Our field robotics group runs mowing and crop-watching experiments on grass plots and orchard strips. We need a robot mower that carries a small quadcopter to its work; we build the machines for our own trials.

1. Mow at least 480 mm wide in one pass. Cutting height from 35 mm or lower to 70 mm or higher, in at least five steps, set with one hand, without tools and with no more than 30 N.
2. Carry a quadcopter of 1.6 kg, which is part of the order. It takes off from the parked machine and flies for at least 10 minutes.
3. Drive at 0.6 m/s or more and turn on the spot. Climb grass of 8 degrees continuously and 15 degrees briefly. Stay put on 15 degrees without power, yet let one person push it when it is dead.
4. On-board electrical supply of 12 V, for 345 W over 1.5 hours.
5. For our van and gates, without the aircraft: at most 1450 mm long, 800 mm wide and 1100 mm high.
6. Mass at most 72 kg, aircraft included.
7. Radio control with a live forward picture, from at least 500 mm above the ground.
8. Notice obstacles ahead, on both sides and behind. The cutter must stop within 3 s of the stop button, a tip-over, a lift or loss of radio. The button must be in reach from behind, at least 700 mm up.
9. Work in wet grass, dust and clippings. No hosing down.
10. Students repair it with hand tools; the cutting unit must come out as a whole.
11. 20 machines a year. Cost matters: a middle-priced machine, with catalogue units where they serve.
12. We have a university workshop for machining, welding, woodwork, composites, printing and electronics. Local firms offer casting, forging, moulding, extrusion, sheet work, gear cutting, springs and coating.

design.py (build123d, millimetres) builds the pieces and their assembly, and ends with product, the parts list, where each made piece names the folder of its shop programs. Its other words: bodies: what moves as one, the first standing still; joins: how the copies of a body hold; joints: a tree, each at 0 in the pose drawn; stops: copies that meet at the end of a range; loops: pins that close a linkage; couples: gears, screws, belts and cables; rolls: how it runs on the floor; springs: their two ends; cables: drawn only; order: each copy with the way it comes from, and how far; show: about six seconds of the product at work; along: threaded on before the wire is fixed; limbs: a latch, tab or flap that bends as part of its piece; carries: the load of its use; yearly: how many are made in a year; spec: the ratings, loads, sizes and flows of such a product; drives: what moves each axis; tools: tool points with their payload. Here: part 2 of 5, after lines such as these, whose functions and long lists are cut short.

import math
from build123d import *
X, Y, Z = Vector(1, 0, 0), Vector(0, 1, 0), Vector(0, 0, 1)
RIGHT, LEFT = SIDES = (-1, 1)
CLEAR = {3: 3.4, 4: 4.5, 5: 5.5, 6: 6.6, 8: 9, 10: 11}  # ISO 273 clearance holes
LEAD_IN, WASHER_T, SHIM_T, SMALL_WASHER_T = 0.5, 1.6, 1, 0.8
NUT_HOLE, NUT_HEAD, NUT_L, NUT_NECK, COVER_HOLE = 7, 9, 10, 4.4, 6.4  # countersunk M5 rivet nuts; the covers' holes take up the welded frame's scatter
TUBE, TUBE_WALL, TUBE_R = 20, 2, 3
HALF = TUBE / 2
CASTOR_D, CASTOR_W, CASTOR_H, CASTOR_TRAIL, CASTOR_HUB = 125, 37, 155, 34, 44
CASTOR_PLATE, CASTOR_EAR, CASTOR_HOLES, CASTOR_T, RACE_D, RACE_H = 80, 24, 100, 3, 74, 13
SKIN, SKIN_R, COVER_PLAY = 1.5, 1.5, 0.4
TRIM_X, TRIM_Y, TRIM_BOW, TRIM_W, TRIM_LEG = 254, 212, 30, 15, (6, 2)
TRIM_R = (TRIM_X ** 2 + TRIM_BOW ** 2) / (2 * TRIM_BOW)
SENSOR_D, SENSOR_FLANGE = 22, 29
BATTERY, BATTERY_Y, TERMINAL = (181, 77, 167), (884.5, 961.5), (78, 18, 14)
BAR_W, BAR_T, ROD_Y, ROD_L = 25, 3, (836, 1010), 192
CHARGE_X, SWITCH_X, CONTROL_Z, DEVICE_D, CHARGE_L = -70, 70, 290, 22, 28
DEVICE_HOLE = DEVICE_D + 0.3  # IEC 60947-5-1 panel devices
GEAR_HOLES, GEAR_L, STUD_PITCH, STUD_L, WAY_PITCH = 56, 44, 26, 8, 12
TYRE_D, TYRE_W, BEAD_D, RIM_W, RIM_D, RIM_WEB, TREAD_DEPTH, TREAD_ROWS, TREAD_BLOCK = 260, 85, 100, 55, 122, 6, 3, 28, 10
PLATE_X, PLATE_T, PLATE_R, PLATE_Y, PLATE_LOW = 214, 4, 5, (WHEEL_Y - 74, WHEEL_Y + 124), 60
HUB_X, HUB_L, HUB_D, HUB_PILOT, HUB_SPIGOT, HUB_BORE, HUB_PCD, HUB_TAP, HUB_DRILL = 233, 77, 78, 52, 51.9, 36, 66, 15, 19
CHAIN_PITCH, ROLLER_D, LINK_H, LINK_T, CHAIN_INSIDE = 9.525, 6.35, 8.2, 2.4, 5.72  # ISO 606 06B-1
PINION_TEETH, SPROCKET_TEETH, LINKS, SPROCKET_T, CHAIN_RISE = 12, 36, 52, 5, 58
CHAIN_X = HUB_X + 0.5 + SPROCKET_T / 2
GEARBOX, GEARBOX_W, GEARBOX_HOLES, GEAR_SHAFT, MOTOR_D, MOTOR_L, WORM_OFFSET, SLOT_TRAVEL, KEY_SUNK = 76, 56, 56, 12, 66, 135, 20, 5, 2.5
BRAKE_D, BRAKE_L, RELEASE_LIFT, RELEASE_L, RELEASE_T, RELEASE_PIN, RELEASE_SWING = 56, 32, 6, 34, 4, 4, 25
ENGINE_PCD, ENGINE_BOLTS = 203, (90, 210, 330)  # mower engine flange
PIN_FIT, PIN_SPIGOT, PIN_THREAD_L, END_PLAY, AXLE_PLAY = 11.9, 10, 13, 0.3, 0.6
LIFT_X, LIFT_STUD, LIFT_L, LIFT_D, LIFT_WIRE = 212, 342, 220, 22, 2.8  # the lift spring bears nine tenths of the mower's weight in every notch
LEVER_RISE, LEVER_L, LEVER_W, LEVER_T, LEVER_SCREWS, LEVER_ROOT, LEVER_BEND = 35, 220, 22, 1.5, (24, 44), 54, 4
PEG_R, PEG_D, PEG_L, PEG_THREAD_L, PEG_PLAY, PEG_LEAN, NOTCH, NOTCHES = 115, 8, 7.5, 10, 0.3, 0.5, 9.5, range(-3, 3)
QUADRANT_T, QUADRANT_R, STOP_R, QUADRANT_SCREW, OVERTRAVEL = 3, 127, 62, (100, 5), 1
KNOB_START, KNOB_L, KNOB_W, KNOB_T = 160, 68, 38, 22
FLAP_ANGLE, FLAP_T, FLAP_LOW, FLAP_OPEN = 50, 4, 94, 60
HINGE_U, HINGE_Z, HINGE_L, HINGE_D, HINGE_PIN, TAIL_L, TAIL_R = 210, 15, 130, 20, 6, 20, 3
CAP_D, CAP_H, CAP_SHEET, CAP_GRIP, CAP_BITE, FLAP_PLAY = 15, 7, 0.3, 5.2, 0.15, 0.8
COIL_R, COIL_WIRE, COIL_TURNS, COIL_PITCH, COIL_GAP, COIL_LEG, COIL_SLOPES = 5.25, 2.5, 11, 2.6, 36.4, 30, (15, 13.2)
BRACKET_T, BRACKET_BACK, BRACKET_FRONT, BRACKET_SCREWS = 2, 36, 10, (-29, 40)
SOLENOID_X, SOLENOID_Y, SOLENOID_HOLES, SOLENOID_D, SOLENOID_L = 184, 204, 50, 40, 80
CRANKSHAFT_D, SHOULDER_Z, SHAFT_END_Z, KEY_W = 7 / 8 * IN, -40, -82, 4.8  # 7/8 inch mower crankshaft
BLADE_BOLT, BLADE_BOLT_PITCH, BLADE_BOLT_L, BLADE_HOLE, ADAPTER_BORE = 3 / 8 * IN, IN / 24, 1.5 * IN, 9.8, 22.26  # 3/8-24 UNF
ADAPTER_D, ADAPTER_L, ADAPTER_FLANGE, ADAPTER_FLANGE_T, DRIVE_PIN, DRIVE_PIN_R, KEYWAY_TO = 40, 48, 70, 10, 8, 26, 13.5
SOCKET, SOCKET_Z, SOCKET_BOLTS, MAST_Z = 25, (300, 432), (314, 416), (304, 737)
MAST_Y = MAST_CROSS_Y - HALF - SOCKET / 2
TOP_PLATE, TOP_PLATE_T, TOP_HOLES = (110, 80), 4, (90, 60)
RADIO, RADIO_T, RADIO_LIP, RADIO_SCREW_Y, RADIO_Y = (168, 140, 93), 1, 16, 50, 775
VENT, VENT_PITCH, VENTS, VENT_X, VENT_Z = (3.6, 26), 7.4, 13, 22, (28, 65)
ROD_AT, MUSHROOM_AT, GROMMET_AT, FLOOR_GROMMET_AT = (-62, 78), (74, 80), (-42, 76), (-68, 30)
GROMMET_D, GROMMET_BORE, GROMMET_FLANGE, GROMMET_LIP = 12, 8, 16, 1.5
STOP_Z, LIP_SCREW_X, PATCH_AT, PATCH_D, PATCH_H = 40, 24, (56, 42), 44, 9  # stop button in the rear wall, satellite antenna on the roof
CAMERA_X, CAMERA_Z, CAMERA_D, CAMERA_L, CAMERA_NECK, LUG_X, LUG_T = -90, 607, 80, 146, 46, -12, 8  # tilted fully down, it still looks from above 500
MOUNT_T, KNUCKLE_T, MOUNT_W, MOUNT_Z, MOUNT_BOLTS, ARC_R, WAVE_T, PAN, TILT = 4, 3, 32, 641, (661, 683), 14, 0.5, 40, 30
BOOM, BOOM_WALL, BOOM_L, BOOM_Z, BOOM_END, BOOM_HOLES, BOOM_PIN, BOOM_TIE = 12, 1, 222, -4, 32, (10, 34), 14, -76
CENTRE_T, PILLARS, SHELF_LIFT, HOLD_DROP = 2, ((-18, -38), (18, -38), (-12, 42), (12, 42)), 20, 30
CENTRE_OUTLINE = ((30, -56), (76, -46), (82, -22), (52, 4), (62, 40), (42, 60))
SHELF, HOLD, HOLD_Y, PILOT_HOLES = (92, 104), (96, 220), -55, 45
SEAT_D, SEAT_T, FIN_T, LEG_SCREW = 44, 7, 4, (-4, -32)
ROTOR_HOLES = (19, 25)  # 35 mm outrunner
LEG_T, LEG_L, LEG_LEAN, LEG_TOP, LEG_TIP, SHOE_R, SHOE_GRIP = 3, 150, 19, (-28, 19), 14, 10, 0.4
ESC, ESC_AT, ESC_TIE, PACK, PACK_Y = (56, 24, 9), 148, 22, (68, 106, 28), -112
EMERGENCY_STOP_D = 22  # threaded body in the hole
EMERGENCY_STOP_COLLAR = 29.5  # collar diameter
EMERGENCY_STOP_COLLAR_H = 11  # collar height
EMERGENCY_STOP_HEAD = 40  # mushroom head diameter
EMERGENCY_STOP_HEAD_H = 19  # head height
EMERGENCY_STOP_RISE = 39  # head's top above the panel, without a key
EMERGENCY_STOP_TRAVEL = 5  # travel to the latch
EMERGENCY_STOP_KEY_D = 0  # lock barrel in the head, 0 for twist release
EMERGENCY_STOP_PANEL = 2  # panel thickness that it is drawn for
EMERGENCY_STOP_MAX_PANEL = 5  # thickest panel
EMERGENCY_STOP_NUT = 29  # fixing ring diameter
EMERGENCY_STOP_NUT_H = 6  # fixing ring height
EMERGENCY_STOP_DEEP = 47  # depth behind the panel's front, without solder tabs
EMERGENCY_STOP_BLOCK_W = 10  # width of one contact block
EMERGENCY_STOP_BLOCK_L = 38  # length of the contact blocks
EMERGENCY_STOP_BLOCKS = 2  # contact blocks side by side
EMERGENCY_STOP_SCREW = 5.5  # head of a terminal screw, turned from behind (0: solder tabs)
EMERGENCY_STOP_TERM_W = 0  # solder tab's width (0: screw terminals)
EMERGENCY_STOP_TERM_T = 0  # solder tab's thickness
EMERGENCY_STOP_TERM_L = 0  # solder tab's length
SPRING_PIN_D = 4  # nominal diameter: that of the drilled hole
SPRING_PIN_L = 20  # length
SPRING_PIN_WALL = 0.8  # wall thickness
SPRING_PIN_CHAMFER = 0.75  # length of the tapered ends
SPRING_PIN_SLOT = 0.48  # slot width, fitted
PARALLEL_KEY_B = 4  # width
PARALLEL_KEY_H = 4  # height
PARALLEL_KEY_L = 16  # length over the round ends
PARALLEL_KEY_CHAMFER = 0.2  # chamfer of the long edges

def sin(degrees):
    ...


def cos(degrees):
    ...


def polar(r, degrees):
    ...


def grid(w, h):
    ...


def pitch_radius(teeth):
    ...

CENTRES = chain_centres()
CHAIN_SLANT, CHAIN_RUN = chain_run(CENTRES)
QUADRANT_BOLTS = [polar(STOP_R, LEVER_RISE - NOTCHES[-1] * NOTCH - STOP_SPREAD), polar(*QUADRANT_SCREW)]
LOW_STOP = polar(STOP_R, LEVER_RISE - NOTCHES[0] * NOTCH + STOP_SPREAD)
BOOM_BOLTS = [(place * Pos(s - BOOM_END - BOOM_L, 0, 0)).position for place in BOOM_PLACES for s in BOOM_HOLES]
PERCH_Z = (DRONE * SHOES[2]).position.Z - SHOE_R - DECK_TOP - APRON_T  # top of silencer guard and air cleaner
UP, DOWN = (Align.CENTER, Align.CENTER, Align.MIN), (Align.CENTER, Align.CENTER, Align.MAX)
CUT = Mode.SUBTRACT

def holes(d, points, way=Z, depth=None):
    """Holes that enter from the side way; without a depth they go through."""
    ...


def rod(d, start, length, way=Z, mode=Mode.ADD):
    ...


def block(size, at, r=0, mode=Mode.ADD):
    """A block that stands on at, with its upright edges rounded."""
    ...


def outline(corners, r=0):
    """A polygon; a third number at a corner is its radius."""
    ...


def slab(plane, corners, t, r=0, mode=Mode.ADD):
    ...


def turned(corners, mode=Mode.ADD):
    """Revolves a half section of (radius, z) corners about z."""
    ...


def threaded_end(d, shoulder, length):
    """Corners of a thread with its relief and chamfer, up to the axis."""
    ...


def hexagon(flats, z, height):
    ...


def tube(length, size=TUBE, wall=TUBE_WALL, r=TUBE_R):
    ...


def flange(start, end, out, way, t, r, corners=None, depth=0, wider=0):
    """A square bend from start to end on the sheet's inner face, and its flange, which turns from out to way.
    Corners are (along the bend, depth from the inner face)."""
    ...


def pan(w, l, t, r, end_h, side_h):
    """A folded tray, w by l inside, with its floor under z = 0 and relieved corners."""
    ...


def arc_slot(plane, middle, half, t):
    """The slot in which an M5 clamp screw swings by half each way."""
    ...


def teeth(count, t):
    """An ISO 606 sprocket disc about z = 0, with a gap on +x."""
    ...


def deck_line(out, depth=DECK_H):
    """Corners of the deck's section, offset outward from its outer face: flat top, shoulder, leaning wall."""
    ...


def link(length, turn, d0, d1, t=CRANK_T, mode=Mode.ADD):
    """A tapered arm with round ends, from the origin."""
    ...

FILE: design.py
def make_quadrant():
    """The origin lies on the rear height axle; +x points forward."""
    first, last, slot = LEVER_RISE - NOTCHES[-1] * NOTCH - 20, LEVER_RISE - NOTCHES[0] * NOTCH + 7, PEG_D + PEG_PLAY
    with BuildPart() as quadrant:
        with BuildSketch():
            with BuildLine():
                rim = CenterArc((0, 0), QUADRANT_R, first, last - first)
                Polyline(rim @ 1, (LOW_STOP[0] - 12, LOW_STOP[1] + 6), (LOW_STOP[0] - 10, 24), (24, -9), rim @ 0)
            make_face()
        extrude(amount=QUADRANT_T, dir=Z)
        with BuildSketch():  # the deck's weight holds the peg against the upper edge; a little long, since the peg leans as it is drawn out
            with Locations(*[Rot(0, 0, LEVER_RISE - k * NOTCH) * Pos(PEG_R + PEG_LEAN / 2, -PEG_PLAY / 2, 0) for k in NOTCHES[1:-1]]):
                SlotCenterToCenter(PEG_LEAN, slot)
            for k, s in ((NOTCHES[0], 1), (NOTCHES[-1], -1)):  # the end slots reach past the stops, so that the peg seats with the lever against them
                with Locations(Rot(0, 0, LEVER_RISE - k * NOTCH) * Pos(PEG_R + PEG_LEAN / 2, (s * OVERTRAVEL - PEG_PLAY) / 2, 0)):
                    RectangleRounded(slot + PEG_LEAN, slot + OVERTRAVEL, slot / 2)
        extrude(amount=QUADRANT_T, mode=CUT)
        holes(CLEAR[6], [*QUADRANT_BOLTS, LOW_STOP])
    return quadrant.part


def make_height_lever():
    """The origin lies on the rear height axle."""
    start, w = LEVER_SCREWS[0] - 9, LEVER_W / 2
    with BuildPart() as lever:
        slab(Plane.XY, [(start, -w, 3), (PEG_R + 10, -w, 20), (KNOB_START - 8, -5, 20), (LEVER_L, -5, 2), (LEVER_L, 5, 2), (KNOB_START - 8, 5, 20), (PEG_R + 10, w, 20), (start, w, 3)], LEVER_T)
        holes(CLEAR[5], [(r, 0) for r in (*LEVER_SCREWS, PEG_R)])
    return lever.part


def make_lever_peg():
    with BuildPart() as peg:
        turned([(0, -PEG_L), (PEG_D / 2 - LEAD_IN, -PEG_L), (PEG_D / 2, LEAD_IN - PEG_L), (PEG_D / 2, 0), *threaded_end(5, 0, PEG_THREAD_L)])
    return peg.part


def make_lever_knob():
    rows = ((0, 0.42), (0.15, 0.68), (0.4, 0.95), (0.62, 1), (0.82, 0.86), (0.94, 0.58), (1, 0.25))  # share of length, of width
    with BuildPart() as knob:
        for along, full in rows:
            with BuildSketch(Plane.YZ.offset(along * KNOB_L)):
                Ellipse(full * KNOB_W / 2, full * KNOB_T / 2)
        loft()
        with Locations(((LEVER_L - KNOB_START) / 2 - 0.5, 0, 0)):
            Box(LEVER_L - KNOB_START + 1, 10.2, LEVER_T + 0.2, mode=CUT)
    return knob.part


TAIL_RISE = FLAP_OPEN - math.degrees(math.asin((HINGE_Z - BRACKET_T - TAIL_R) / TAIL_L))


def make_discharge_flap():
    """The origin lies on the blade's axis, and the flap on +x."""
    def skin(inner, outer, angle=FLAP_ANGLE + 12):
        band = Plane.XZ.rotated((0, 0, -angle / 2)) * outline([(HINGE_U - 20, inner), *deck_line(inner, FLAP_LOW), *deck_line(outer, FLAP_LOW)[::-1], (HINGE_U - 20, outer)])
        return Solid.revolve(band.face(), angle, Axis.Z)

    def patch(w, z0, z1, r):
        return Solid.extrude((Plane.YZ.offset(HINGE_U) * outline([(-w / 2, z0), (w / 2, z0), (w / 2, z1), (-w / 2, z1)], r)).face(), X * 120)

    u, side = HINGE_U, Plane.XZ.offset(-HINGE_L / 2)
    half = [(u + 8, HINGE_L / 2 + 22, 8), (u + 40, deck_line(0, FLAP_LOW)[1][0] * sin(FLAP_ANGLE / 2), 15), (u + 120, deck_line(0, FLAP_LOW)[1][0] * sin(FLAP_ANGLE / 2), 0)]
    plan = Solid.extrude((Plane.XY.offset(20) * outline(half + [(x, -y, r) for x, y, r in reversed(half)])).face(), -Z * 150)
    tail = Vector(u, HINGE_Z) + Vector(polar(TAIL_L, 180 - TAIL_RISE))
    with BuildPart() as flap:
        slab(side, [(u - 2, HINGE_Z - 4), (u + 10, HINGE_Z - 8), (u + 10, -12), (u + 36, -12), (u + 8, HINGE_Z + 3)], HINGE_L)
        for k in range(4):  # ribs
            slab(side.offset(2 + k * (HINGE_L - 8) / 3), [(u + 3, HINGE_Z + 8), (u + 14, -10), (u + 40, -14), (u + 34, 4), (u + 12, HINGE_Z + 7)], 4)
        add(skin(-25, FLAP_T / 2), mode=CUT)
        rod(HINGE_D, (u, -HINGE_L / 2, HINGE_Z), HINGE_L, Y)
        with BuildSketch(side.offset(2 * BRACKET_T)):  # the tail stops the flap on its bracket
            SlotCenterPoint((tail + Vector(u, HINGE_Z)) / 2, tail, 2 * TAIL_R)
        extrude(amount=HINGE_L - 4 * BRACKET_T)
        block((100, COIL_GAP, 60), (u, 0, -20), mode=CUT)  # room for the spring
        slab(side, [(u - 1, HINGE_Z + 10.5), (u + 12, HINGE_Z + 10.5, 6), (u + 41, -4), (u + 38, -4), (u + 11, HINGE_Z + 8, 4), (u - 1, HINGE_Z + 8)], HINGE_L)  # hood
        for k in (-1, 0, 1):  # drains at its foot
            block((12, 12, 12), (u + 37, k * (HINGE_L - 8) / 3, -4), mode=CUT)
        holes(5, [(u + 14, s * HINGE_L / 4, HINGE_Z + 11) for s in SIDES], Z, 10)
        add(skin(0.1, FLAP_T) & plan)
        add(skin(1, FLAP_T + 2.5) & patch(165, -76, -24, 14))  # raised field
        add(skin(1, FLAP_T + 9) & patch(150, 1 - FLAP_LOW, 13 - FLAP_LOW, 4))  # finger lip
        holes(HINGE_PIN + 0.4, [(u, 0, HINGE_Z)], Y)
    return flap.part


def make_flap_bracket():
    """The origin lies on the deck, under the hinge."""
    w = HINGE_L / 2 + FLAP_PLAY - BRACKET_T
    with BuildPart() as bracket:
        slab(Plane.XY, [(-BRACKET_BACK, -w), (5, -w), (5, w), (-BRACKET_BACK, w)], BRACKET_T)
        for s in SIDES:
            flange((-BRACKET_BACK, s * w, BRACKET_T), (5, s * w, BRACKET_T), Y * s, Z, BRACKET_T, BRACKET_T,
                   [(0, BRACKET_T), (BRACKET_BACK + 5, BRACKET_T), (BRACKET_BACK + BRACKET_FRONT, 10, 3), (BRACKET_BACK + BRACKET_FRONT, HINGE_Z + 8, 8), (BRACKET_BACK - 12, HINGE_Z + 8, 8), (0, 12, 3)])
        holes(HINGE_PIN + 0.3, [(0, 0, HINGE_Z)], Y)
        holes(CLEAR[5], [(BRACKET_SCREWS[0], s * BRACKET_SCREWS[1]) for s in SIDES])
    return bracket.part


CAP_Y = HINGE_L / 2 + FLAP_PLAY + BRACKET_T + END_PLAY


def make_flap_pin():
    with BuildPart() as pin:
        rod(HINGE_PIN, (0, 0, 0), 2 * (CAP_Y + CAP_GRIP))
    return pin.part


def make_blade_adapter():
    """The blade seats on z = 0."""
    with BuildPart() as adapter:
        turned([(ADAPTER_BORE / 2, 0), (ADAPTER_FLANGE / 2, 0), (ADAPTER_FLANGE / 2, ADAPTER_FLANGE_T), (ADAPTER_D / 2, ADAPTER_FLANGE_T), (ADAPTER_D / 2, ADAPTER_L - LEAD_IN), (ADAPTER_D / 2 - LEAD_IN, ADAPTER_L),
                (ADAPTER_BORE / 2 + LEAD_IN, ADAPTER_L), (ADAPTER_BORE / 2, ADAPTER_L - LEAD_IN)])
        block((KEYWAY_TO, KEY_W, ADAPTER_L), (KEYWAY_TO / 2, 0, 0), mode=CUT)
        holes(DRIVE_PIN - 0.02, [(s * DRIVE_PIN_R, 0) for s in SIDES])
    return adapter.part


# Mast

def make_mast():
    with BuildPart() as mast:
        tube(MAST_Z[1] - MAST_Z[0])
        holes(CLEAR[5], [(0, 0, z - MAST_Z[0]) for z in (*SOCKET_BOLTS, *MOUNT_BOLTS)], X)
    return mast.part


def make_mast_plate():
    with BuildPart() as plate:
        block((*TOP_PLATE, TOP_PLATE_T), (0, 0, 0), 5)
        holes(4, grid(*TOP_HOLES))
    return plate.part


def make_camera_bracket():
    """The origin lies on the pan axis, in the underside."""
    reach = -CAMERA_X - HALF - 2 * MOUNT_T
    with BuildPart() as bracket:
        slab(Plane.XY, [(reach, -MOUNT_W / 2), (reach, MOUNT_W / 2), (-12, MOUNT_W / 2, 10), (-12, -MOUNT_W / 2, 10)], MOUNT_T)
        top = MOUNT_BOLTS[1] - MOUNT_Z + 6
        flange((reach, -MOUNT_W / 2, MOUNT_T), (reach, MOUNT_W / 2, MOUNT_T), X, Z, MOUNT_T, MOUNT_T, [(0, MOUNT_T), (MOUNT_W, MOUNT_T), (MOUNT_W, 20, 5), (MOUNT_W - 8, top, 6), (8, top, 6), (0, 20, 5)])
        holes(CLEAR[5], [(0, 0)])
        arc_slot(Plane.XY, 0, PAN, MOUNT_T)
        holes(CLEAR[5], [(0, 0, z - MOUNT_Z) for z in MOUNT_BOLTS], X)
    return bracket.part


def make_camera_knuckle():
    """The origin lies on the pan axis, in the top face."""
    inner, drop, w = LUG_X, MOUNT_Z - CAMERA_Z, 13
    with BuildPart() as knuckle:
        slab(Plane.XY.offset(-KNUCKLE_T), [(inner + KNUCKLE_T, -w), (ARC_R + 8, -w, 6), (ARC_R + 8, w, 6), (inner + KNUCKLE_T, w)], KNUCKLE_T)
        flange((inner + KNUCKLE_T, -w, -KNUCKLE_T), (inner + KNUCKLE_T, w, -KNUCKLE_T), -X, -Z, KNUCKLE_T, KNUCKLE_T, [(0, KNUCKLE_T), (2 * w, KNUCKLE_T), (2 * w + 2, drop + ARC_R + 5, 6), (-2, drop + ARC_R + 5, 6)])
        holes(CLEAR[5], [(0, 0, 0), (ARC_R, 0, 0)], Z, KNUCKLE_T)
        holes(CLEAR[5], [(0, 0, -drop)], X)
        arc_slot(Plane((inner, 0, -drop), x_dir=Y, z_dir=X), -90, TILT, KNUCKLE_T)
    return knuckle.part


LIP_SCREW_Z = RADIO[2] - RADIO_T - RADIO_LIP / 2


def make_radio_chassis():
    """The origin lies in the middle of the floor's inner face."""
    w, l, h = RADIO
    with BuildPart() as chassis:
        pan(w - 2 * RADIO_T, l - 2 * RADIO_T, RADIO_T, RADIO_T, h - 2 * RADIO_T, RADIO_LIP)
        with BuildSketch(Plane.XZ.offset(l / 2 - RADIO_T)):
            with Locations(*[(VENT_X, z) for z in VENT_Z]), GridLocations(VENT_PITCH, 0, VENTS, 1):
                SlotOverall(VENT[1], VENT[0], rotation=90)
        extrude(amount=RADIO_T, mode=CUT)
        holes(6.5, [(x, -l / 2, z) for x, z in (ROD_AT, MUSHROOM_AT)], -Y, RADIO_T)  # SMA sockets
        holes(GROMMET_D + 0.2, [(GROMMET_AT[0], -l / 2, GROMMET_AT[1])], -Y, RADIO_T)
        block((GROMMET_BORE, RADIO_T, h), (GROMMET_AT[0], (RADIO_T - l) / 2, GROMMET_AT[1]), mode=CUT)  # lets the leads in from above
        holes(GROMMET_D + 0.2, [FLOOR_GROMMET_AT])
        holes(CLEAR[4], [(x, y + MAST_Y - RADIO_Y) for x, y in grid(*TOP_HOLES)])
        holes(2.2, [(0, s * RADIO_SCREW_Y, RADIO_LIP / 2) for s in SIDES], X)
        holes(2.2, [(s * LIP_SCREW_X, l / 2, LIP_SCREW_Z) for s in SIDES], Y, RADIO_T)
        holes(DEVICE_HOLE, [(0, l / 2, STOP_Z)], Y, RADIO_T)
    return chassis.part


def make_radio_cover():
    w, l, h = RADIO
    a, b, top = w / 2 - RADIO_T, l / 2 - RADIO_T, h - RADIO_T
    with BuildPart() as cover:
        block((2 * a, b + l / 2 - RADIO_T, RADIO_T), (0, -RADIO_T, top))
        block((2 * a - 2 * RADIO_T, 2 * b, RADIO_T), (0, 0, top))
        for s in SIDES:
            flange((s * a, -l / 2, top), (s * a, b - RADIO_T, top), X * s, -Z, RADIO_T, RADIO_T, [(0, RADIO_T), (l, RADIO_T), (l, h, 1), (0, h, 1)])
        flange((RADIO_T - a, b, top), (a - RADIO_T, b, top), Y, -Z, RADIO_T, RADIO_T, depth=RADIO_LIP)  # stays the wall that carries the stop button
        holes(3.2, [(0, s * RADIO_SCREW_Y, RADIO_LIP / 2) for s in SIDES], X)
        holes(3.2, [(s * LIP_SCREW_X, 0, LIP_SCREW_Z) for s in SIDES], Y)
        holes(6.5, [PATCH_AT])
    return cover.part


# Quadcopter

def make_centre_plate():
    with BuildPart() as plate:
        slab(Plane.XY, [*CENTRE_OUTLINE, *[(-x, y) for x, y in reversed(CENTRE_OUTLINE)]], CENTRE_T, 6)
        holes(CLEAR[3], [*BOOM_BOLTS, *PILLARS])
        holes(22, [(0, -10)])
    return plate.part


def make_pilot_shelf():
    with BuildPart() as shelf:
        block((*SHELF, CENTRE_T), (0, 0, 0), 18)
        holes(CLEAR[3], [*PILLARS, *grid(PILOT_HOLES, PILOT_HOLES)])
    return shelf.part


def make_pack_tray():
    with BuildPart() as tray:
        block((*HOLD, CENTRE_T), (0, HOLD_Y, 0), 8)
        holes(CLEAR[3], PILLARS)
        with BuildSketch():  # for the pack's strap
            with Locations((0, PACK_Y + PACK[1] / 2 + 2)):
                SlotOverall(14, 4)
        extrude(amount=CENTRE_T, mode=CUT)
    return tray.part


def make_boom():
    with BuildPart() as boom:
        tube(BOOM_L, BOOM, BOOM_WALL, 0)
        holes(CLEAR[3], [(0, 0, z) for z in (*BOOM_HOLES, BOOM_L - BOOM_PIN)], X)
    return boom.part


def rotor_screws():
    return [polar(d / 2, 45 + 90 * k + 180 * j) for k, d in enumerate(ROTOR_HOLES) for j in (0, 1)]


def make_motor_mount():
    """The origin lies under the motor; the boom comes from -x."""
    size, length = BOOM + 4.4, 28
    with BuildPart() as mount:
        slab(Plane.XY.offset(-SEAT_T), [(-BOOM_END, -size / 2), (-12, -SEAT_D / 2 + 3, 8), (12, -SEAT_D / 2 + 3, 8), (SEAT_D / 2 + 3, -6, 4), (SEAT_D / 2 + 3, 6, 4), (12, SEAT_D / 2 - 3, 8), (-12, SEAT_D / 2 - 3, 8), (-BOOM_END, size / 2)], SEAT_T)
        block((length + 3, size, size), (3 - BOOM_END - (length + 3) / 2, 0, BOOM_Z - size / 2))
        block((length, BOOM + 0.3, BOOM + 0.3), (-BOOM_END - length / 2, 0, BOOM_Z - BOOM / 2 - 0.15), mode=CUT)
        slab(Plane.XZ.offset(-FIN_T / 2), [(-20, -SEAT_T, 0), (14, -SEAT_T, 0), (LEG_SCREW[0] + 6, LEG_SCREW[1] - 14, 4), (LEG_SCREW[0] - 7, LEG_SCREW[1] - 14, 4)], FIN_T)
        holes(CLEAR[3], [*rotor_screws(), (-BOOM_END - BOOM_PIN, 0)])
        holes(6.2, [(*p, -SEAT_T) for p in rotor_screws()], -Z, 3.2)
        holes(9, [(0, 0, 0)], Z, 3)
        holes(CLEAR[3], [(LEG_SCREW[0], 0, LEG_SCREW[1])], Y)
    return mount.part


def make_drone_leg():
    tip = SHOE_R - LEG_L - 1
    with BuildPart() as leg:
        slab(Plane.XY, [(LEG_TOP[0], -SEAT_T, 2), (-LEG_LEAN - LEG_TIP / 2, tip + 12, 20), (-LEG_LEAN - LEG_TIP / 2, tip, 1), (-LEG_LEAN + LEG_TIP / 2, tip, 1), (-LEG_LEAN + LEG_TIP / 2, tip + 12, 20), (LEG_TOP[1], -SEAT_T, 2)], LEG_T)
        slab(Plane.XY, [(-21, -68), (-21.2, -124), (-16.4, -124), (-2.5, -68)], LEG_T, 1.6, CUT)
        holes(CLEAR[3], [LEG_SCREW])
    return leg.part


def make_drone_shoe():
    """Silicone, which grips on a slope and bears the heat of the silencer's guard. It is stretched over the leg's tip."""
    with BuildPart() as shoe:
        Sphere(SHOE_R, arc_size2=0, align=DOWN)
        rod(2 * SHOE_R, (0, 0, 0), 6)
        block((3 * SHOE_R, 11, 3 * SHOE_R), (0, 2, -2 * SHOE_R), mode=Mode.INTERSECT)
        block((LEG_TIP - SHOE_GRIP, LEG_T - SHOE_GRIP, 10), (0, (FIN_T + LEG_T) / 2, -1), mode=CUT)
    return shoe.part


# Standard parts

def make_button_screw(d, length):  # ISO 7380
    head, high = {3: 5.7, 4: 7.6, 5: 9.5, 6: 10.5}[d] / 2, 0.55 * d
    with BuildPart() as screw:
        with BuildSketch(Plane.XZ):
            with BuildLine():
                Polyline((0.38 * d, high), (0, high), (0, -length), (0.38 * d, -length), (d / 2, 0.12 * d - length), (d / 2, 0), (head, 0), (head, 0.08 * d))
                RadiusArc((head, 0.08 * d), (0.38 * d, high), -1.15 * d)
            make_face()
        revolve(axis=Axis.Z)
        with BuildSketch(Plane.XY.offset(high)):
            RegularPolygon({3: 2, 4: 2.5, 5: 3, 6: 4}[d] / 2, 6, major_radius=False)
        extrude(amount=-0.32 * d, mode=CUT)
    return screw.part


def make_cap_screw(d, length):  # ISO 4762
    head = {3: 5.5, 4: 7, 5: 8.5, 6: 10}[d] / 2
    with BuildPart() as screw:
        turned([(0, -length), (0.38 * d, -length), (d / 2, 0.12 * d - length), (d / 2, 0), (head, 0), (head, 0.9 * d), (head - 0.1 * d, d), (0, d)])
        with BuildSketch(Plane.XY.offset(d)):
            RegularPolygon({3: 2.5, 4: 3, 5: 4, 6: 5}[d] / 2, 6, major_radius=False)
        extrude(amount=-0.55 * d, mode=CUT)
    return screw.part


FLATS = {3: 5.5, 4: 7, 5: 8, 6: 10, 8: 13, BLADE_BOLT: 9 / 16 * IN, 12: 18}


def nut_body(d, high):
    a = FLATS[d] / 2
    hexagon(2 * a, 0, high)
    turned([(0, 0), (a, 0), (1.2 * a, 0.14 * a), (1.2 * a, high - 0.14 * a), (a, high), (0, high)], Mode.INTERSECT)


def make_hex_bolt(d, length):  # ISO 4017 and ASME B18.2.1
    with BuildPart() as bolt:
        nut_body(d, {8: 5.3, BLADE_BOLT: 6}[d])
        turned([(0, -length), (d / 2 - 0.6, -length), (d / 2, 0.6 - length), (d / 2, 0), (0, 0)])
    return bolt.part


def make_lock_nut(d):  # ISO 7040
    body, high = {3: (2.4, 4), 5: (4.7, 6.2), 6: (5.2, 7), 8: (6.8, 9.2), 12: (10.8, 14.4)}[d]
    with BuildPart() as nut:
        nut_body(d, body)
        turned([(0, body), (0.47 * FLATS[d], body), (0.47 * FLATS[d], high - 0.1 * d), (0.4 * FLATS[d], high), (0, high)])
        holes(d, [(0, 0)])
    return nut.part


def make_nut(d, high):  # ISO 4032 and 4035
    with BuildPart() as nut:
        nut_body(d, high)
        holes(d, [(0, 0)])
    return nut.part


def make_dome_nut():  # DIN 1587 M8
    with BuildPart() as nut:
        nut_body(8, 6.4)
        turned([(0, 6.4), (6.15, 6.4), (6.15, 16, 6), (0, 16)])
        holes(8, [(0, 0, 0)], -Z, 9.6)
    return nut.part


def make_rivet_nut():
    """As set, with its neck folded behind the tube's wall."""
    r, head, fold = NUT_HOLE / 2, NUT_HEAD / 2, -TUBE_WALL - 1.6
    with BuildPart() as nut:
        turned([(2.8, 0), (head, 0), (r, r - head), (r, -TUBE_WALL), (head, -TUBE_WALL), (head, fold), (r - 0.05, fold), (r - 0.05, -NUT_L), (2.5, -NUT_L), (2.5, -NUT_NECK), (2.8, -NUT_NECK)])
    return nut.part


def make_ring(bore, d, high):
    with BuildPart() as ring:
        rod(d, (0, 0, 0), high)
        holes(bore, [(0, 0)])
    return ring.part


def make_pin(d, length):
    with BuildPart() as pin:
        rod(d, (0, 0, 0), length)
        chamfer(pin.edges().filter_by(GeomType.CIRCLE), 0.08 * d)
    return pin.part


def make_pin_cap():
    r, bite = CAP_D / 2, HINGE_PIN / 2 - CAP_BITE
    with BuildPart() as cap:
        turned([(bite, 0), (r, 0), (r, CAP_H, CAP_H - 2), (0, CAP_H), (0, CAP_H - CAP_SHEET), (r - CAP_SHEET, CAP_H - CAP_SHEET, CAP_H - 2 - CAP_SHEET), (r - CAP_SHEET, CAP_SHEET), (bite, CAP_SHEET)])
        with BuildSketch():  # slits part the washer's sprung teeth
            with PolarLocations(HINGE_PIN / 2, 6):
                SlotOverall(4.4, 0.8)
        extrude(amount=CAP_SHEET, mode=CUT)
    return cap.part


def spring_line():
    """Leg, coil and leg about z; +x points away from the deck and +y up. Opening the flap winds it tighter."""
    rise, fall = COIL_SLOPES
    height = (COIL_TURNS - (rise + fall) / 360) * COIL_PITCH
    coil = Edge.make_helix(COIL_PITCH, height, COIL_R).rotate(Axis.Z, rise - 90).translate(Z * -height / 2)
    back = (HINGE_Z - BRACKET_T - (COIL_R + COIL_WIRE / 2) * cos(rise)) / -(coil % 0).Y
    return [Edge.make_line(coil @ 0 + (coil % 0) * back, coil @ 0), coil, Edge.make_line(coil @ 1, coil @ 1 + (coil % 1) * COIL_LEG)]


def make_flap_spring():
    line = Wire(spring_line())
    with BuildPart() as spring:
        with BuildSketch(Plane(line @ 0, z_dir=line % 0)) as wire:
            Circle(COIL_WIRE / 2)
        sweep(wire.sketch, line)
    return spring.part


def make_lift_spring():
    """As fitted, along z from the inside of the front hook."""
    r, wire = (LIFT_D - LIFT_WIRE) / 2, LIFT_WIRE / 2
    eye = r - wire
    with BuildPart() as spring:
        rod(LIFT_D, (0, 0, 2 * eye), LIFT_L - 4 * eye)
        holes(2 * eye, [(0, 0)])
        for hook in (Plane((0, 0, eye), x_dir=X, z_dir=-Z), Plane((0, 0, LIFT_L - eye), x_dir=-Y, z_dir=Z)):
            with BuildSketch(hook) as section, Locations((r, 0)):
                Circle(wire - 0.1)
            revolve(section.sketch, Axis(hook.origin, -hook.y_dir), 180)
            extrude(section.sketch, amount=-eye - LIFT_WIRE)
    return spring.part


def make_threaded_rod():
    with BuildPart() as stud:
        rod(6, (0, 0, 0), ROD_L, -Z)
    return stud.part


def make_set_screw():
    with BuildPart() as screw:
        turned([(0, -6), (1.9, -6), (2.5, -5.4), (2.5, 0), (0, 0)])
        with BuildSketch():
            RegularPolygon(1.25, 6, major_radius=False)
        extrude(amount=-2, mode=CUT)
    return screw.part


def make_tapping_screw(length):
    with BuildPart() as screw:
        turned([(0, -length), (0.3, -length), (1.45, 2.3 - length), (1.45, 0), (2.75, 0), (2.75, 1.3), (1.8, 2.4), (0, 2.4)])
        for size in ((2.8, 0.6, 1.4), (0.6, 2.8, 1.4)):
            block(size, (0, 0, 1), mode=CUT)
    return screw.part


def make_standoff(length):
    with BuildPart() as standoff:
        hexagon(5.5, 0, length)
        holes(3, [(0, 0)])
    return standoff.part


def make_key(w, length):
    """It lies along z, centred on the shaft's surface."""
    with BuildPart() as key:
        with BuildSketch(Plane.YZ):
            SlotOverall(length, w, rotation=90)
        extrude(amount=w / 2, both=True)
    return key.part


def key_seat(w, length, floor, z):
    with BuildSketch(Plane.YZ.offset(floor)) as seat:
        with Locations((0, z)):
            SlotOverall(length, w, rotation=90)
    extrude(seat.sketch, amount=w, mode=CUT)


def make_emergency_stop_body():
    with BuildPart() as body:
        Cylinder(EMERGENCY_STOP_COLLAR / 2, EMERGENCY_STOP_COLLAR_H, align=(Align.CENTER, Align.CENTER, Align.MIN))
        fillet(body.edges().group_by(Axis.Z)[-1], 1.2)
        Cylinder(EMERGENCY_STOP_D / 2, EMERGENCY_STOP_MAX_PANEL + EMERGENCY_STOP_NUT_H + 2, rotation=(180, 0, 0), align=(Align.CENTER, Align.CENTER, Align.MIN))
        with Locations((0, 0, EMERGENCY_STOP_COLLAR_H)):
            Cylinder(0.41 * EMERGENCY_STOP_D + 0.15, 2 * EMERGENCY_STOP_TRAVEL + 2, mode=Mode.SUBTRACT)  # the head's stem slides here
    return body.part


def make_emergency_stop_head():
    with BuildPart() as head:
        with Locations((0, 0, EMERGENCY_STOP_RISE - EMERGENCY_STOP_HEAD_H / 2)):
            Cylinder(EMERGENCY_STOP_HEAD / 2, EMERGENCY_STOP_HEAD_H)
        fillet(head.edges().group_by(Axis.Z)[-1], 0.5 * EMERGENCY_STOP_HEAD_H)
        fillet(head.edges().group_by(Axis.Z)[0], 1.5)
        with Locations((0, 0, EMERGENCY_STOP_COLLAR_H - 0.8)):
            Cylinder(0.41 * EMERGENCY_STOP_D, EMERGENCY_STOP_RISE - EMERGENCY_STOP_COLLAR_H - 2, align=(Align.CENTER, Align.CENTER, Align.MIN))
        if EMERGENCY_STOP_KEY_D:
            with Locations((0, 0, EMERGENCY_STOP_RISE - 1)):
                Cylinder(EMERGENCY_STOP_KEY_D / 2, 5, align=(Align.CENTER, Align.CENTER, Align.MIN))
            with Locations((0, 0, EMERGENCY_STOP_RISE + 4)):
                Box(2, 0.55 * EMERGENCY_STOP_KEY_D, 6, mode=Mode.SUBTRACT)  # keyway
        else:
            with BuildSketch(Plane.XY.offset(EMERGENCY_STOP_RISE)):  # arrows that show the way to turn
                for a in (0, 120, 240):
                    SlotArc(CenterArc((0, 0), 0.19 * EMERGENCY_STOP_HEAD, a, 60), 0.035 * EMERGENCY_STOP_HEAD)
                    with Locations(Location((0.19 * EMERGENCY_STOP_HEAD * math.cos(math.radians(a)), 0.19 * EMERGENCY_STOP_HEAD * math.sin(math.radians(a)), 0), (0, 0, a + 30))):
                        RegularPolygon(0.07 * EMERGENCY_STOP_HEAD, 3)
            extrude(amount=-0.7, mode=Mode.SUBTRACT)
    return head.part


def make_emergency_stop_nut():
    with BuildPart() as nut:
        with Locations((0, 0, -EMERGENCY_STOP_PANEL - EMERGENCY_STOP_NUT_H / 2)):
            Cylinder(EMERGENCY_STOP_NUT / 2, EMERGENCY_STOP_NUT_H)
            with PolarLocations(EMERGENCY_STOP_NUT / 2, 12):
                Cylinder(0.05 * EMERGENCY_STOP_NUT, EMERGENCY_STOP_NUT_H, mode=Mode.SUBTRACT)
            Cylinder(EMERGENCY_STOP_D / 2, EMERGENCY_STOP_NUT_H, mode=Mode.SUBTRACT)
    return nut.part


def make_emergency_stop_contacts():
    top = -EMERGENCY_STOP_MAX_PANEL - EMERGENCY_STOP_NUT_H - 2
    with BuildPart() as contacts:
        with Locations((0, 0, top - 3)):
            Box(EMERGENCY_STOP_COLLAR, EMERGENCY_STOP_COLLAR, 6)  # coupling on the body's end
        fillet(contacts.edges().filter_by(Axis.Z), 2)
        with Locations((0, 0, (top - 6 - EMERGENCY_STOP_DEEP) / 2)):
            with GridLocations(EMERGENCY_STOP_BLOCK_W, 0, EMERGENCY_STOP_BLOCKS, 1):
                Box(EMERGENCY_STOP_BLOCK_W - 0.3, EMERGENCY_STOP_BLOCK_L, EMERGENCY_STOP_DEEP + top - 6)
        if EMERGENCY_STOP_SCREW:
            with GridLocations(EMERGENCY_STOP_BLOCK_W, EMERGENCY_STOP_BLOCK_L, EMERGENCY_STOP_BLOCKS, 2):
                with Locations((0, 0, 8 - EMERGENCY_STOP_DEEP)):
                    Box(4.5, 12, 4.5, mode=Mode.SUBTRACT)  # the wire goes in at the block's end
            with GridLocations(EMERGENCY_STOP_BLOCK_W, EMERGENCY_STOP_BLOCK_L - 10, EMERGENCY_STOP_BLOCKS, 2):
                with Locations((0, 0, -EMERGENCY_STOP_DEEP)):
                    Cylinder(EMERGENCY_STOP_SCREW / 2 + 0.5, 6, mode=Mode.SUBTRACT)
                with Locations((0, 0, 2.2 - EMERGENCY_STOP_DEEP)):
                    Cylinder(EMERGENCY_STOP_SCREW / 2, 2.4)  # terminal screw, sunk
                with Locations((0, 0, 1 - EMERGENCY_STOP_DEEP)):
                    Box(EMERGENCY_STOP_SCREW, 1, 1.6, mode=Mode.SUBTRACT)
        else:
            with Locations((0, 0, -EMERGENCY_STOP_DEEP - EMERGENCY_STOP_TERM_L / 2)):
                with GridLocations(EMERGENCY_STOP_BLOCK_W, EMERGENCY_STOP_BLOCK_L - 1.6 * EMERGENCY_STOP_TERM_W, EMERGENCY_STOP_BLOCKS, 2):
                    Box(EMERGENCY_STOP_TERM_W, EMERGENCY_STOP_TERM_T, EMERGENCY_STOP_TERM_L)
    return contacts.part


def make_spring_pin_pin():
    with BuildPart() as pin:
        with Locations((0, 0, -SPRING_PIN_L / 2)):
            Cylinder(SPRING_PIN_D / 2, SPRING_PIN_L)
            chamfer(pin.edges().filter_by(GeomType.CIRCLE), SPRING_PIN_CHAMFER, 0.5 * SPRING_PIN_WALL)
            Cylinder(SPRING_PIN_D / 2 - SPRING_PIN_WALL, SPRING_PIN_L, mode=Mode.SUBTRACT)
        with Locations((0, -SPRING_PIN_D / 2, -SPRING_PIN_L / 2)):
            Box(SPRING_PIN_SLOT, SPRING_PIN_D, SPRING_PIN_L, mode=Mode.SUBTRACT)
    return pin.part


def make_parallel_key_key():
    with BuildPart() as key:
        with BuildSketch():
            SlotOverall(PARALLEL_KEY_L, PARALLEL_KEY_B)
        extrude(amount=PARALLEL_KEY_H)
        chamfer(key.faces().sort_by(Axis.Z)[0].edges() + key.faces().sort_by(Axis.Z)[-1].edges(), PARALLEL_KEY_CHAMFER)
    return key.part


def make_grommet():
    """The wall's outer face lies on z = 0."""
    bore, groove, rim, top, low = GROMMET_BORE / 2, GROMMET_D / 2, GROMMET_FLANGE / 2, GROMMET_LIP, -RADIO_T - GROMMET_LIP
    with BuildPart() as grommet:
        turned([(bore, top, 0.4), (rim, top, 0.6), (rim, 0), (groove, 0), (groove, -RADIO_T), (rim, -RADIO_T), (rim, low, 0.6), (bore, low, 0.4)])
    return grommet.part


def make_cable_tie(w, h, wide=3.6):
    """Drawn tight round a bundle w by h; the band's width lies along z."""
    with BuildPart() as tie:
        block((w + 2, h + 2, wide), (0, 0, -wide / 2), 1.5)
        block((5, 4, wide + 2), (w / 2 - 4, h / 2 + 2.5, -wide / 2 - 1))
        block((w, h, wide + 2), (0, 0, -wide / 2 - 1), mode=CUT)
    return tie.part

# Bought units of the carriage

CASTOR_AXLE = Vector(CASTOR_TRAIL, 0, CASTOR_D / 2 - CASTOR_H)


def make_castor_plate():
    floor = -CASTOR_T - RACE_H - CASTOR_T
    with BuildPart() as plate:
        for turn in (0, 180):
            link(CASTOR_HOLES / 2, turn, CASTOR_PLATE, CASTOR_EAR, -CASTOR_T)
        turned([(0, -CASTOR_T), (RACE_D / 2 - 2, -CASTOR_T), (RACE_D / 2 - 2, -CASTOR_T - 5, 3), (6, -CASTOR_T - 5), (6, floor - 0.2), (9, floor - 0.2), (7, floor - 3), (0, floor - 3)])
        turned([(9, 0), (12, -4), (22, -4), (27, 0)], CUT)
        holes(CLEAR[8], [(s * CASTOR_HOLES / 2, 0) for s in SIDES])
    return plate.part


def make_castor_fork():
    """A drawn cup whose sides run down to the axle as legs."""
    top, w, r, waist = -CASTOR_T - RACE_H, CASTOR_HUB / 2, RACE_D / 2, 44
    with BuildPart() as fork:
        for inset, mode in ((0, Mode.ADD), (CASTOR_T, CUT)):
            with BuildSketch(Plane.XY.offset(top - inset)) as crown:
                RectangleRounded(2 * (r - inset), 2 * (r - inset), r - 1 - inset)
            with BuildSketch(Plane((CASTOR_TRAIL / 2, 0, top - waist))) as legs:
                RectangleRounded(2 * (r + CASTOR_TRAIL / 2 - inset), 2 * (w + CASTOR_T - inset), 12 - inset)
            loft([crown.sketch, legs.sketch], mode=mode)
            extrude(legs.sketch, amount=-60 - inset, mode=mode)
        low = CASTOR_AXLE.Z - 13
        slab(Plane.XZ.offset(-RACE_D), [(-r - 5, top - 5), (-8, top - 26, 50), (CASTOR_TRAIL - 9, low, 10), (CASTOR_TRAIL + 15, low, 12), (r - 7, top - CASTOR_T - 1), (RACE_D + 9, top - CASTOR_T - 1), (RACE_D + 9, low - 30), (-r - 5, low - 30)], 2 * RACE_D, mode=CUT)
        turned([(0, top), (r, top), (r + 2, top + 4, 3), (r, top + RACE_H - 5.2, 1), (0, top + RACE_H - 5.2)])
        holes(12.2, [(0, 0)])
        rod(10, CASTOR_AXLE - Y * (w + 11), 2 * w + 22, Y)
        for s in SIDES:  # axle bolt's head and nut
            with BuildSketch(Plane(CASTOR_AXLE + Y * s * (w + CASTOR_T), z_dir=Y * s)) as head:
                RegularPolygon(7, 6, major_radius=False)
            extrude(head.sketch, amount=6.5)
    return fork.part


def make_castor_centre():
    half = [(5.1, CASTOR_HUB / 2 - 0.3), (11, CASTOR_HUB / 2 - 0.3), (13, 6), (31, 6), (35, CASTOR_W / 2 - 1, 2), (40, CASTOR_W / 2 - 1, 1), (40, CASTOR_W / 2 - 4), (36, 8)]
    with BuildPart() as centre:
        turned(half + [(c[0], -c[1], *c[2:]) for c in reversed(half)])
        for k in range(3):  # rivets
            rod(7, (*polar(24, 120 * k), -8), 16)
    return centre.part


def make_castor_tyre():
    half = [(36, 8), (40, CASTOR_W / 2 - 4), (41, CASTOR_W / 2), (CASTOR_D / 2, CASTOR_W / 2, 12)]
    with BuildPart() as tyre:
        turned(half + [(c[0], -c[1], *c[2:]) for c in reversed(half)])
    return tyre.part


def tyre_section(inset):
    a, b, w = BEAD_D / 2 + 1.3 * inset, TYRE_D / 2 - inset, TYRE_W / 2 - inset
    return [(a + 12, -w, 20 - inset), (b, -w, 34 - inset), (b, w, 34 - inset), (a + 12, w, 20 - inset)]


def make_tyre():
    """A carcass with a diamond tread: rows of blocks stand on it, each row half a pitch on from the last."""
    r, w, step_angle = TYRE_D / 2 - TREAD_DEPTH, TYRE_W / 2 - TREAD_DEPTH, 360 / TREAD_ROWS
    crown = w - 31  # half the flat between the shoulders
    with BuildPart() as skin:
        turned(tyre_section(0))
        turned(tyre_section(TREAD_DEPTH), CUT)
    row = []
    for k in range(-4, 5):
        lean = max(abs(k) * TREAD_BLOCK - crown, 0) / 33 * math.copysign(180 / math.pi, k)
        seat = Vector(r - 31 + 31 * cos(lean), 0, math.copysign(min(abs(k) * TREAD_BLOCK, crown), k) + 31 * sin(lean))
        long = math.pi * seat.X / TREAD_ROWS - 1.9
        face = Plane(seat, x_dir=Y, z_dir=(cos(lean), 0, sin(lean))).offset(-3) * outline([(long, 0), (0, TREAD_BLOCK - 2), (-long, 0), (0, 2 - TREAD_BLOCK)])
        row.append((Solid.extrude(face.face(), Vector(cos(lean), 0, sin(lean)) * 8) & skin.part).rotate(Axis.Z, k % 2 * step_angle / 2))
    with BuildPart() as tyre:
        turned(tyre_section(TREAD_DEPTH))
        turned([(BEAD_D / 2, -RIM_W / 2), (BEAD_D / 2 + 22, -RIM_W / 2), (BEAD_D / 2 + 22, RIM_W / 2), (BEAD_D / 2, RIM_W / 2)])
        turned(tyre_section(9), CUT)
    return Part(Compound([tyre.part.solid(), *[Rot(0, 0, k * step_angle) * b.solid() for k in range(TREAD_ROWS) for b in row]]).wrapped)


def make_rim():
    r, w = BEAD_D / 2, RIM_W / 2
    half = [(HUB_PILOT / 2 + 0.05, RIM_WEB / 2), (r - 4, RIM_WEB / 2, 2), (r - 3, w + 5, 4), (RIM_D / 2, w + 5, 2), (RIM_D / 2, w), (r, w)]
    with BuildPart() as rim:
        turned(half + [(c[0], -c[1], *c[2:]) for c in reversed(half)])
        turned([(HUB_PILOT / 2 + 0.05, 0), (HUB_PILOT / 2 + 1.5, 0), (HUB_PILOT / 2 + 1.5, w), (HUB_PILOT / 2 + 0.05, w)])
        holes(12.6, [(*polar(HUB_PCD / 2, 45 + k), w) for k in range(0, 360, 90)], Z, w - RIM_WEB / 2)
        for k in range(1, 4):
            slab(Plane.XZ.rotated((0, 0, 90 * k)).offset(-1.5), [(HUB_PILOT / 2 + 1, 0), (r - 2, 0), (r - 2, w), (HUB_PILOT / 2 + 1, w - 4)], 3)
        rod(8, (r - 11, 0, 0), w)  # valve
        holes(CLEAR[6], [polar(HUB_PCD / 2, 45 + k) for k in range(0, 360, 90)])
    return rim.part


def chain_pins():
    """From the pinion at the origin to the wheel on +x, clockwise."""
    r1, r2, wrap = pitch_radius(PINION_TEETH), pitch_radius(SPROCKET_TEETH), SPROCKET_TEETH * (0.5 - CHAIN_SLANT / 180)
    wheel, pins = X * CENTRES, []
    for s in range(LINKS):
        if s < CHAIN_RUN:
            pins.append(Vector(polar(r1, 90 - CHAIN_SLANT)) + Vector(polar(s * CHAIN_PITCH, -CHAIN_SLANT)))
        elif s < CHAIN_RUN + wrap:
            pins.append(wheel + Vector(polar(r2, 90 - CHAIN_SLANT - (s - CHAIN_RUN) * 360 / SPROCKET_TEETH)))
        elif s < 2 * CHAIN_RUN + wrap:
            pins.append(wheel + Vector(polar(r2, CHAIN_SLANT - 90)) - Vector(polar((s - CHAIN_RUN - wrap) * CHAIN_PITCH, CHAIN_SLANT)))
        else:
            pins.append(Vector(polar(r1, CHAIN_SLANT - 90 - (s - 2 * CHAIN_RUN - wrap) * 360 / PINION_TEETH)))
    return pins


def make_chain():
    pins = chain_pins()
    with BuildPart() as chain:
        with BuildSketch(Plane.XY.offset(CHAIN_INSIDE / 2), Plane.XY.offset(-CHAIN_INSIDE / 2 - LINK_T)):
            with Locations(*pins):
                Circle(LINK_H / 2)
            with Locations(*[Location((p + q) / 2, math.degrees(math.atan2(q.Y - p.Y, q.X - p.X))) for p, q in zip(pins, pins[1:] + pins[:1])]):
                Rectangle(CHAIN_PITCH, 0.75 * LINK_H)
        extrude(amount=LINK_T, dir=Z)
        with Locations(*pins):
            Cylinder(ROLLER_D / 2, CHAIN_INSIDE)
    return chain.part


PINION_HUB, PINION_L, PINION_SCREW = 26, 17, 10


def make_pinion():
    with BuildPart() as pinion:
        teeth(PINION_TEETH, SPROCKET_T)
        rod(PINION_HUB, (0, 0, 0), PINION_L, -Z)
        holes(GEAR_SHAFT, [(0, 0)])
        block((GEAR_SHAFT / 2 + 1.8, PARALLEL_KEY_B, 30), (GEAR_SHAFT / 4 + 0.9, 0, -20), mode=CUT)
        holes(5, [(0, PINION_HUB / 2, -PINION_SCREW)], Y, PINION_HUB / 2)
    return pinion.part


def release_pivot(side):
    return Vector(-side * (WORM_OFFSET + BRAKE_D / 2 + RELEASE_LIFT), -GEARBOX / 2 - MOTOR_L - BRAKE_L / 2, -MOTOR_D / 2 - 2)


def make_gearmotor(side):
    """The mounting face lies on z = 0, the shaft points to +z and the motor to -y."""
    at = Vector(-side * WORM_OFFSET, -GEARBOX / 2, -MOTOR_D / 2 - 2)
    with BuildPart() as case:
        block((GEARBOX, GEARBOX, GEARBOX_W), (0, 0, -GEARBOX_W), 10)
        rod(40, at, GEARBOX + 4, Y)
        rod(MOTOR_D, at, MOTOR_L, -Y)
        rod(BRAKE_D, at, MOTOR_L + BRAKE_L, -Y)  # spring-applied brake
        for s in SIDES:  # the fork of its hand release
            rod(3 * RELEASE_LIFT, release_pivot(side) + Z * s * (RELEASE_T / 2 + 0.1), 3, Z * s)
        rod(RELEASE_PIN, release_pivot(side) - Z * RELEASE_T, 2 * RELEASE_T)
        rod(26, (0, 0, 0), 3)  # seal boss
        holes(GEAR_SHAFT + 0.1, [(0, 0)])
        holes(GEAR_SHAFT + 8.2, [(0, 0, -10)], Z, 30)
        holes(6, grid(GEARBOX_HOLES, GEARBOX_HOLES), Z, 12)
        holes(3, [(s * 23, 0, -GEARBOX_W) for s in SIDES], -Z, 8)
    return case.part


def make_brake_release():  # latches forward, so that the robot can be pushed without power
    """The origin lies on its pivot."""
    with BuildPart() as lever:
        with BuildSketch(Plane.YZ), Locations((0, RELEASE_L / 2)):
            SlotCenterToCenter(RELEASE_L, 10, rotation=90)
        extrude(amount=RELEASE_T / 2, both=True)
        rod(14, (-10, 0, RELEASE_L), 20, X)
        holes(RELEASE_PIN + 0.1, [(0, 0, 0)], X)
    return lever.part


GEAR_REACH = CHAIN_X - PLATE_X


def make_gearmotor_shaft():
    with BuildPart() as shaft:
        rod(GEAR_SHAFT, (0, 0, -GEARBOX_W - 12), GEARBOX_W + 12 + GEAR_REACH + 3)
        rod(GEAR_SHAFT + 8, (0, 0, -39.9), 29.8)  # the worm wheel's hub
        key_seat(PARALLEL_KEY_B, PARALLEL_KEY_L, GEAR_SHAFT / 2 - KEY_SUNK, GEAR_REACH - 7)
    return shaft.part


def make_encoder():
    with BuildPart() as encoder:
        with BuildSketch():
            SlotOverall(54, 14)
        extrude(amount=3)
        rod(36, (0, 0, 0), 16)
        holes(GEAR_SHAFT + 0.4, [(0, 0, 0)], -Z, 13)
        holes(CLEAR[3], [(s * 23, 0) for s in SIDES])
    return encoder.part


def make_battery():
    with BuildPart() as battery:
        block(BATTERY, (0, 0, 0), 4)
        for s in SIDES:
            block((26, 30, TERMINAL[2]), (s * (TERMINAL[0] + 1), TERMINAL[1] + 6, BATTERY[2] - TERMINAL[2]), mode=CUT)
            block((12, 3, TERMINAL[2] - 2), (s * TERMINAL[0], TERMINAL[1], BATTERY[2] - TERMINAL[2]))
    return battery.part


def make_panel_unit(w, h, ways):
    """A sealed unit with pairs of studs under rubber boots, and two tapped holes in its foot."""
    with BuildPart() as unit:
        block((w, GEAR_HOLES + 14, 8), (0, 0, 0), 4)
        block((w, GEAR_L, h), (0, 0, 0), 4)
        with Locations((0, 0, h)), GridLocations(WAY_PITCH, STUD_PITCH, ways, 2):
            Cylinder(WAY_PITCH / 2 - 0.5, STUD_L, align=UP)
        holes(4, [(0, s * GEAR_HOLES / 2) for s in SIDES])
    return unit.part


def make_switch_body():
    """A 22 mm panel device; its collar seats on z = 0."""
    with BuildPart() as body:
        turned([(0, -13), (10.5, -13), (11, -12.2), (11, -11.5), (10.5, -11.5), (10.5, -9.5), (11, -9.5), (11, 0), (14.75, 0), (14.75, 11, 1.2), (9.2, 11), (9.2, 5), (0, 5)])
    return body.part


def make_switch_contacts():
    with BuildPart() as contacts:
        block((29.5, 29.5, 6), (0, 0, -19), 2)
        block((20, 38, 28), (0, 0, -47))
        turned([(11.05, -13), (12.2, -13), (12.2, -9.7), (11.05, -9.7), (10.6, -10.9), (10.6, -11.45), (11.05, -11.45)])  # latches on the body's end
    return contacts.part


def make_switch_key():
    with BuildPart() as key:
        rod(18, (0, 0, 5), 14)
        block((40, 8, 16), (0, 0, 17), 3)
    return key.part


def make_charging_socket():
    """With its cap on; its flange seats on z = 0."""
    with BuildPart() as socket:
        turned([(0, -CHARGE_L), (9, -CHARGE_L), (9, -12), (DEVICE_D / 2, -12), (DEVICE_D / 2, 0), (14.5, 0), (14.5, 3), (12, 3), (12, 5), (14, 5), (14, 17, 2), (0, 17)])
    return socket.part


def make_socket_nut():
    with BuildPart() as nut:
        hexagon(27, 0, 5)
        holes(DEVICE_D, [(0, 0)])
    return nut.part


def make_sensor():
    with BuildPart() as sensor:
        turned([(0, -20), (SENSOR_D / 2, -20), (SENSOR_D / 2, 0), (SENSOR_FLANGE / 2, 0), (SENSOR_FLANGE / 2, 2.5, 1.6), (8.5, 2.5), (8.5, 1.8), (7.5, 1.8), (7.5, 2.5), (0, 2.5)])
    return sensor.part


def make_edge_trim():
    """A U of rubber, bent to the rear edge of the nose; the origin lies at the middle of that edge."""
    (top, under), spread = TRIM_LEG, math.degrees(math.asin((TRIM_X - 3) / TRIM_R))
    section = [(TRIM_R - TRIM_W, SKIN), (TRIM_R, SKIN), (TRIM_R, 0), (TRIM_R - TRIM_W + 4, 0), (TRIM_R - TRIM_W + 4, -under), (TRIM_R + 3, -under, 1), (TRIM_R + 3, SKIN + top, 4), (TRIM_R - TRIM_W, SKIN + top, 4)]
    with BuildPart() as trim:
        revolve(Pos(0, -TRIM_R, 0) * Plane.XZ.rotated((0, 0, 90 - spread)).location * outline(section), Axis((0, -TRIM_R, 0), Z), 2 * spread)
    return trim.part


def make_throttle_housing():
    """The origin lies on the pivot, on the rail's outer face; +x points forward and +y up."""
    with BuildPart() as housing:
        slab(Plane.XY, [(-58, -4), (-50, -24), (8, -42), (40, -14), (40, 10), (18, 30), (-26, 30)], 27, 4)
        chamfer(housing.faces().sort_by(Axis.Z)[-1].edges(), 3)
        with BuildSketch(Plane.XY.offset(8)):  # the lever's way
            with BuildLine():
                Polyline(*[Vector(x, y).rotate(Axis.Z, s * 25) for s, x, y in ((1, -4.05, 0), (1, -4.05, 50), (-1, 4.05, 50), (-1, 4.05, 0))], close=True)
            make_face()
            Circle(10.2)
            Circle(5, mode=CUT)
        extrude(amount=5.2, mode=CUT)
        block((50, 4, 12), (0, -HALF - 2, -12))  # lip under the rail
        holes(CLEAR[5], [(0, 0)])
        holes(11, [(0, 0, 27)], Z, 3)
    return housing.part


def make_throttle_lever():
    with BuildPart() as lever:
        rod(20, (0, 0, 8.1), 5)
        block((8, 46, 5), (0, 23, 8.1))
        slab(Plane.XY.offset(1), [(-9, 42), (9, 42), (15, 70), (-15, 70)], 20, 4)
        holes(10.1, [(0, 0)])
    return lever.part


# The engine. Its origin lies on the crankshaft, in the mounting face.

COWL = (  # half width, front, rear, height at the front, height at the rear
    (140, -246, 138, 168, 168), (146, -254, 144, 203, 222), (143, -251, 141, 203.5, 222.5), (136, -240, 138, 219, 250), (104, -196, 112, 243, 270))
FILLER, FILLER_WAY, FUEL_CAP = Vector(-92, 22, 40), Vector(-0.5, -0.15, 0.85).normalized(), (72, 62)
FILLER_L, PRIMER, PRIMER_WAY = 140, Vector(-122, 70, 258), Vector(-sin(35), 0, cos(35))


def make_engine_block():
    with BuildPart() as engine:
        turned([(12.6, -10), (30, -10), (30, 0), (114, 0), (114, 16), (92, 20), (92, 112), (102, 114), (102, 168), (96, 168), (96, 118), (12.6, 118)])
        holes(42, [(0, 0, 100)], Z, 70)
        rod(72, (0, -60, 70), 150, -Y)
        for k in range(9):  # cooling fins
            slab(Plane.XZ.offset(102 + 11 * k), [(-52, 24), (52, 24), (52, 110), (-52, 110)], 4, 14)
        slab(Plane.XZ.offset(200), [(-44, 30), (44, 30), (44, 114), (-44, 114)], 42, 14)
        rod(14, (20, -240, 60), 22, -Y)  # spark plug
        rod(28, (-100, -222, 88), 200, X)  # exhaust and inlet
        rod(26, FILLER - FILLER_WAY * 25, FILLER_L + 25, FILLER_WAY)
        holes(8, [polar(ENGINE_PCD / 2, a) for a in ENGINE_BOLTS], -Z, 16)
    return engine.part


def make_crankshaft():
    with BuildPart() as shaft:
        turned([(0, SHAFT_END_Z), (CRANKSHAFT_D / 2 - 0.6, SHAFT_END_Z), (CRANKSHAFT_D / 2, SHAFT_END_Z + 0.6), (CRANKSHAFT_D / 2, SHOULDER_Z), (12.5, SHOULDER_Z), (12.5, 30.1), (20, 30.1), (20, 99.9),
                (12.5, 99.9), (12.5, 122), (88, 122), (88, 160), (0, 160)])
        key_seat(KEY_W, 28, CRANKSHAFT_D / 2 - 0.1 - KEY_W / 2, SHOULDER_Z - 20)
        holes(BLADE_BOLT, [(0, 0, SHAFT_END_Z)], -Z, 30)
    return shaft.part


def make_engine_cowl():
    """Fan cover, recoil starter and tank in one outline."""
    with BuildPart() as cowl:
        rings = []
        for w, front, rear, low, high in COWL:
            plan = outline([(-w, rear, 34), (-w, front + 62, 60), (-w + 56, front, 50), (w - 56, front, 50), (w, front + 62, 60), (w, rear, 34)])
            rise = math.degrees(math.atan2(high - low, rear - front))
            rings.append(Pos(0, 0, low - front * (high - low) / (rear - front)) * Rot(rise, 0, 0) * plan)
        loft(rings, ruled=True)
        block((2 * COWL[0][0] - 16, 34, 60), (0, COWL[0][2] - 17, 108), 14)  # tank
        turned([(0, 240), (84, 240), (78, 270, 6), (0, 270)])
        with PolarLocations(60, 20), Locations((0, 0, 270)):  # air inlet
            Box(24, 5, 8, mode=CUT)
        rod(40, (*FUEL_CAP, 240), 31)
        rod(36, PRIMER, 14, -PRIMER_WAY)
        rod(14, (120, 20, 222), 44, X)  # starter grip
        rod(20, (168, -20, 222), 80, Y)
        rod(64, FILLER + FILLER_WAY * 90, 110, FILLER_WAY, CUT)
    return cowl.part


def make_silencer():
    with BuildPart() as silencer:
        block((112, 118, PERCH_Z - 60), (-156, -212, 60), 16)
        chamfer(silencer.faces().sort_by(Axis.Z)[-1].edges(), 5)
        holes(7, [(-156 + 14 * i, -254 + 13 * j, PERCH_Z) for i in range(-2, 3) for j in range(3)], Z, 4)
        holes(7, [(-156 + 14 * i, -271, PERCH_Z - 18 - 14 * j) for i in range(-2, 3) for j in range(4)], -Y, 4)
    return silencer.part


def make_air_cleaner():
    with BuildPart() as cleaner:
        block((126, 130, PERCH_Z - 62), (163, -196, 62), 18)
        fillet(cleaner.faces().sort_by(Axis.Z)[-1].edges(), 8)
        for k in range(3):
            block((70, 6, 3), (163, -248 + 14 * k, PERCH_Z - 3), 2, CUT)
    return cleaner.part


def make_filler_cap(d):
    with BuildPart() as cap:
        turned([(0, 0), (d / 2, 0), (d / 2, 12, 3), (0, 12)])
        block((d - 4, 8, 10 if d < 50 else 2), (0, 0, 12), 3)
    return cap.part


def make_primer_bulb():
    with BuildPart() as bulb:
        turned([(0, 0), (16, 0), (16, 10, 8), (0, 10)])
    return bulb.part


def make_solenoid():
    with BuildPart() as solenoid:
        block((SOLENOID_HOLES + 12, 40, 7), (0, 0, 0), 3)
        rod(SOLENOID_D, (0, -SOLENOID_L / 2, SOLENOID_D / 2 + 2), SOLENOID_L, Y)
        rod(12, (0, -SOLENOID_L / 2, SOLENOID_D / 2 + 2), 16, -Y)
        holes(4, [(s * SOLENOID_HOLES / 2, 0) for s in SIDES])
    return solenoid.part
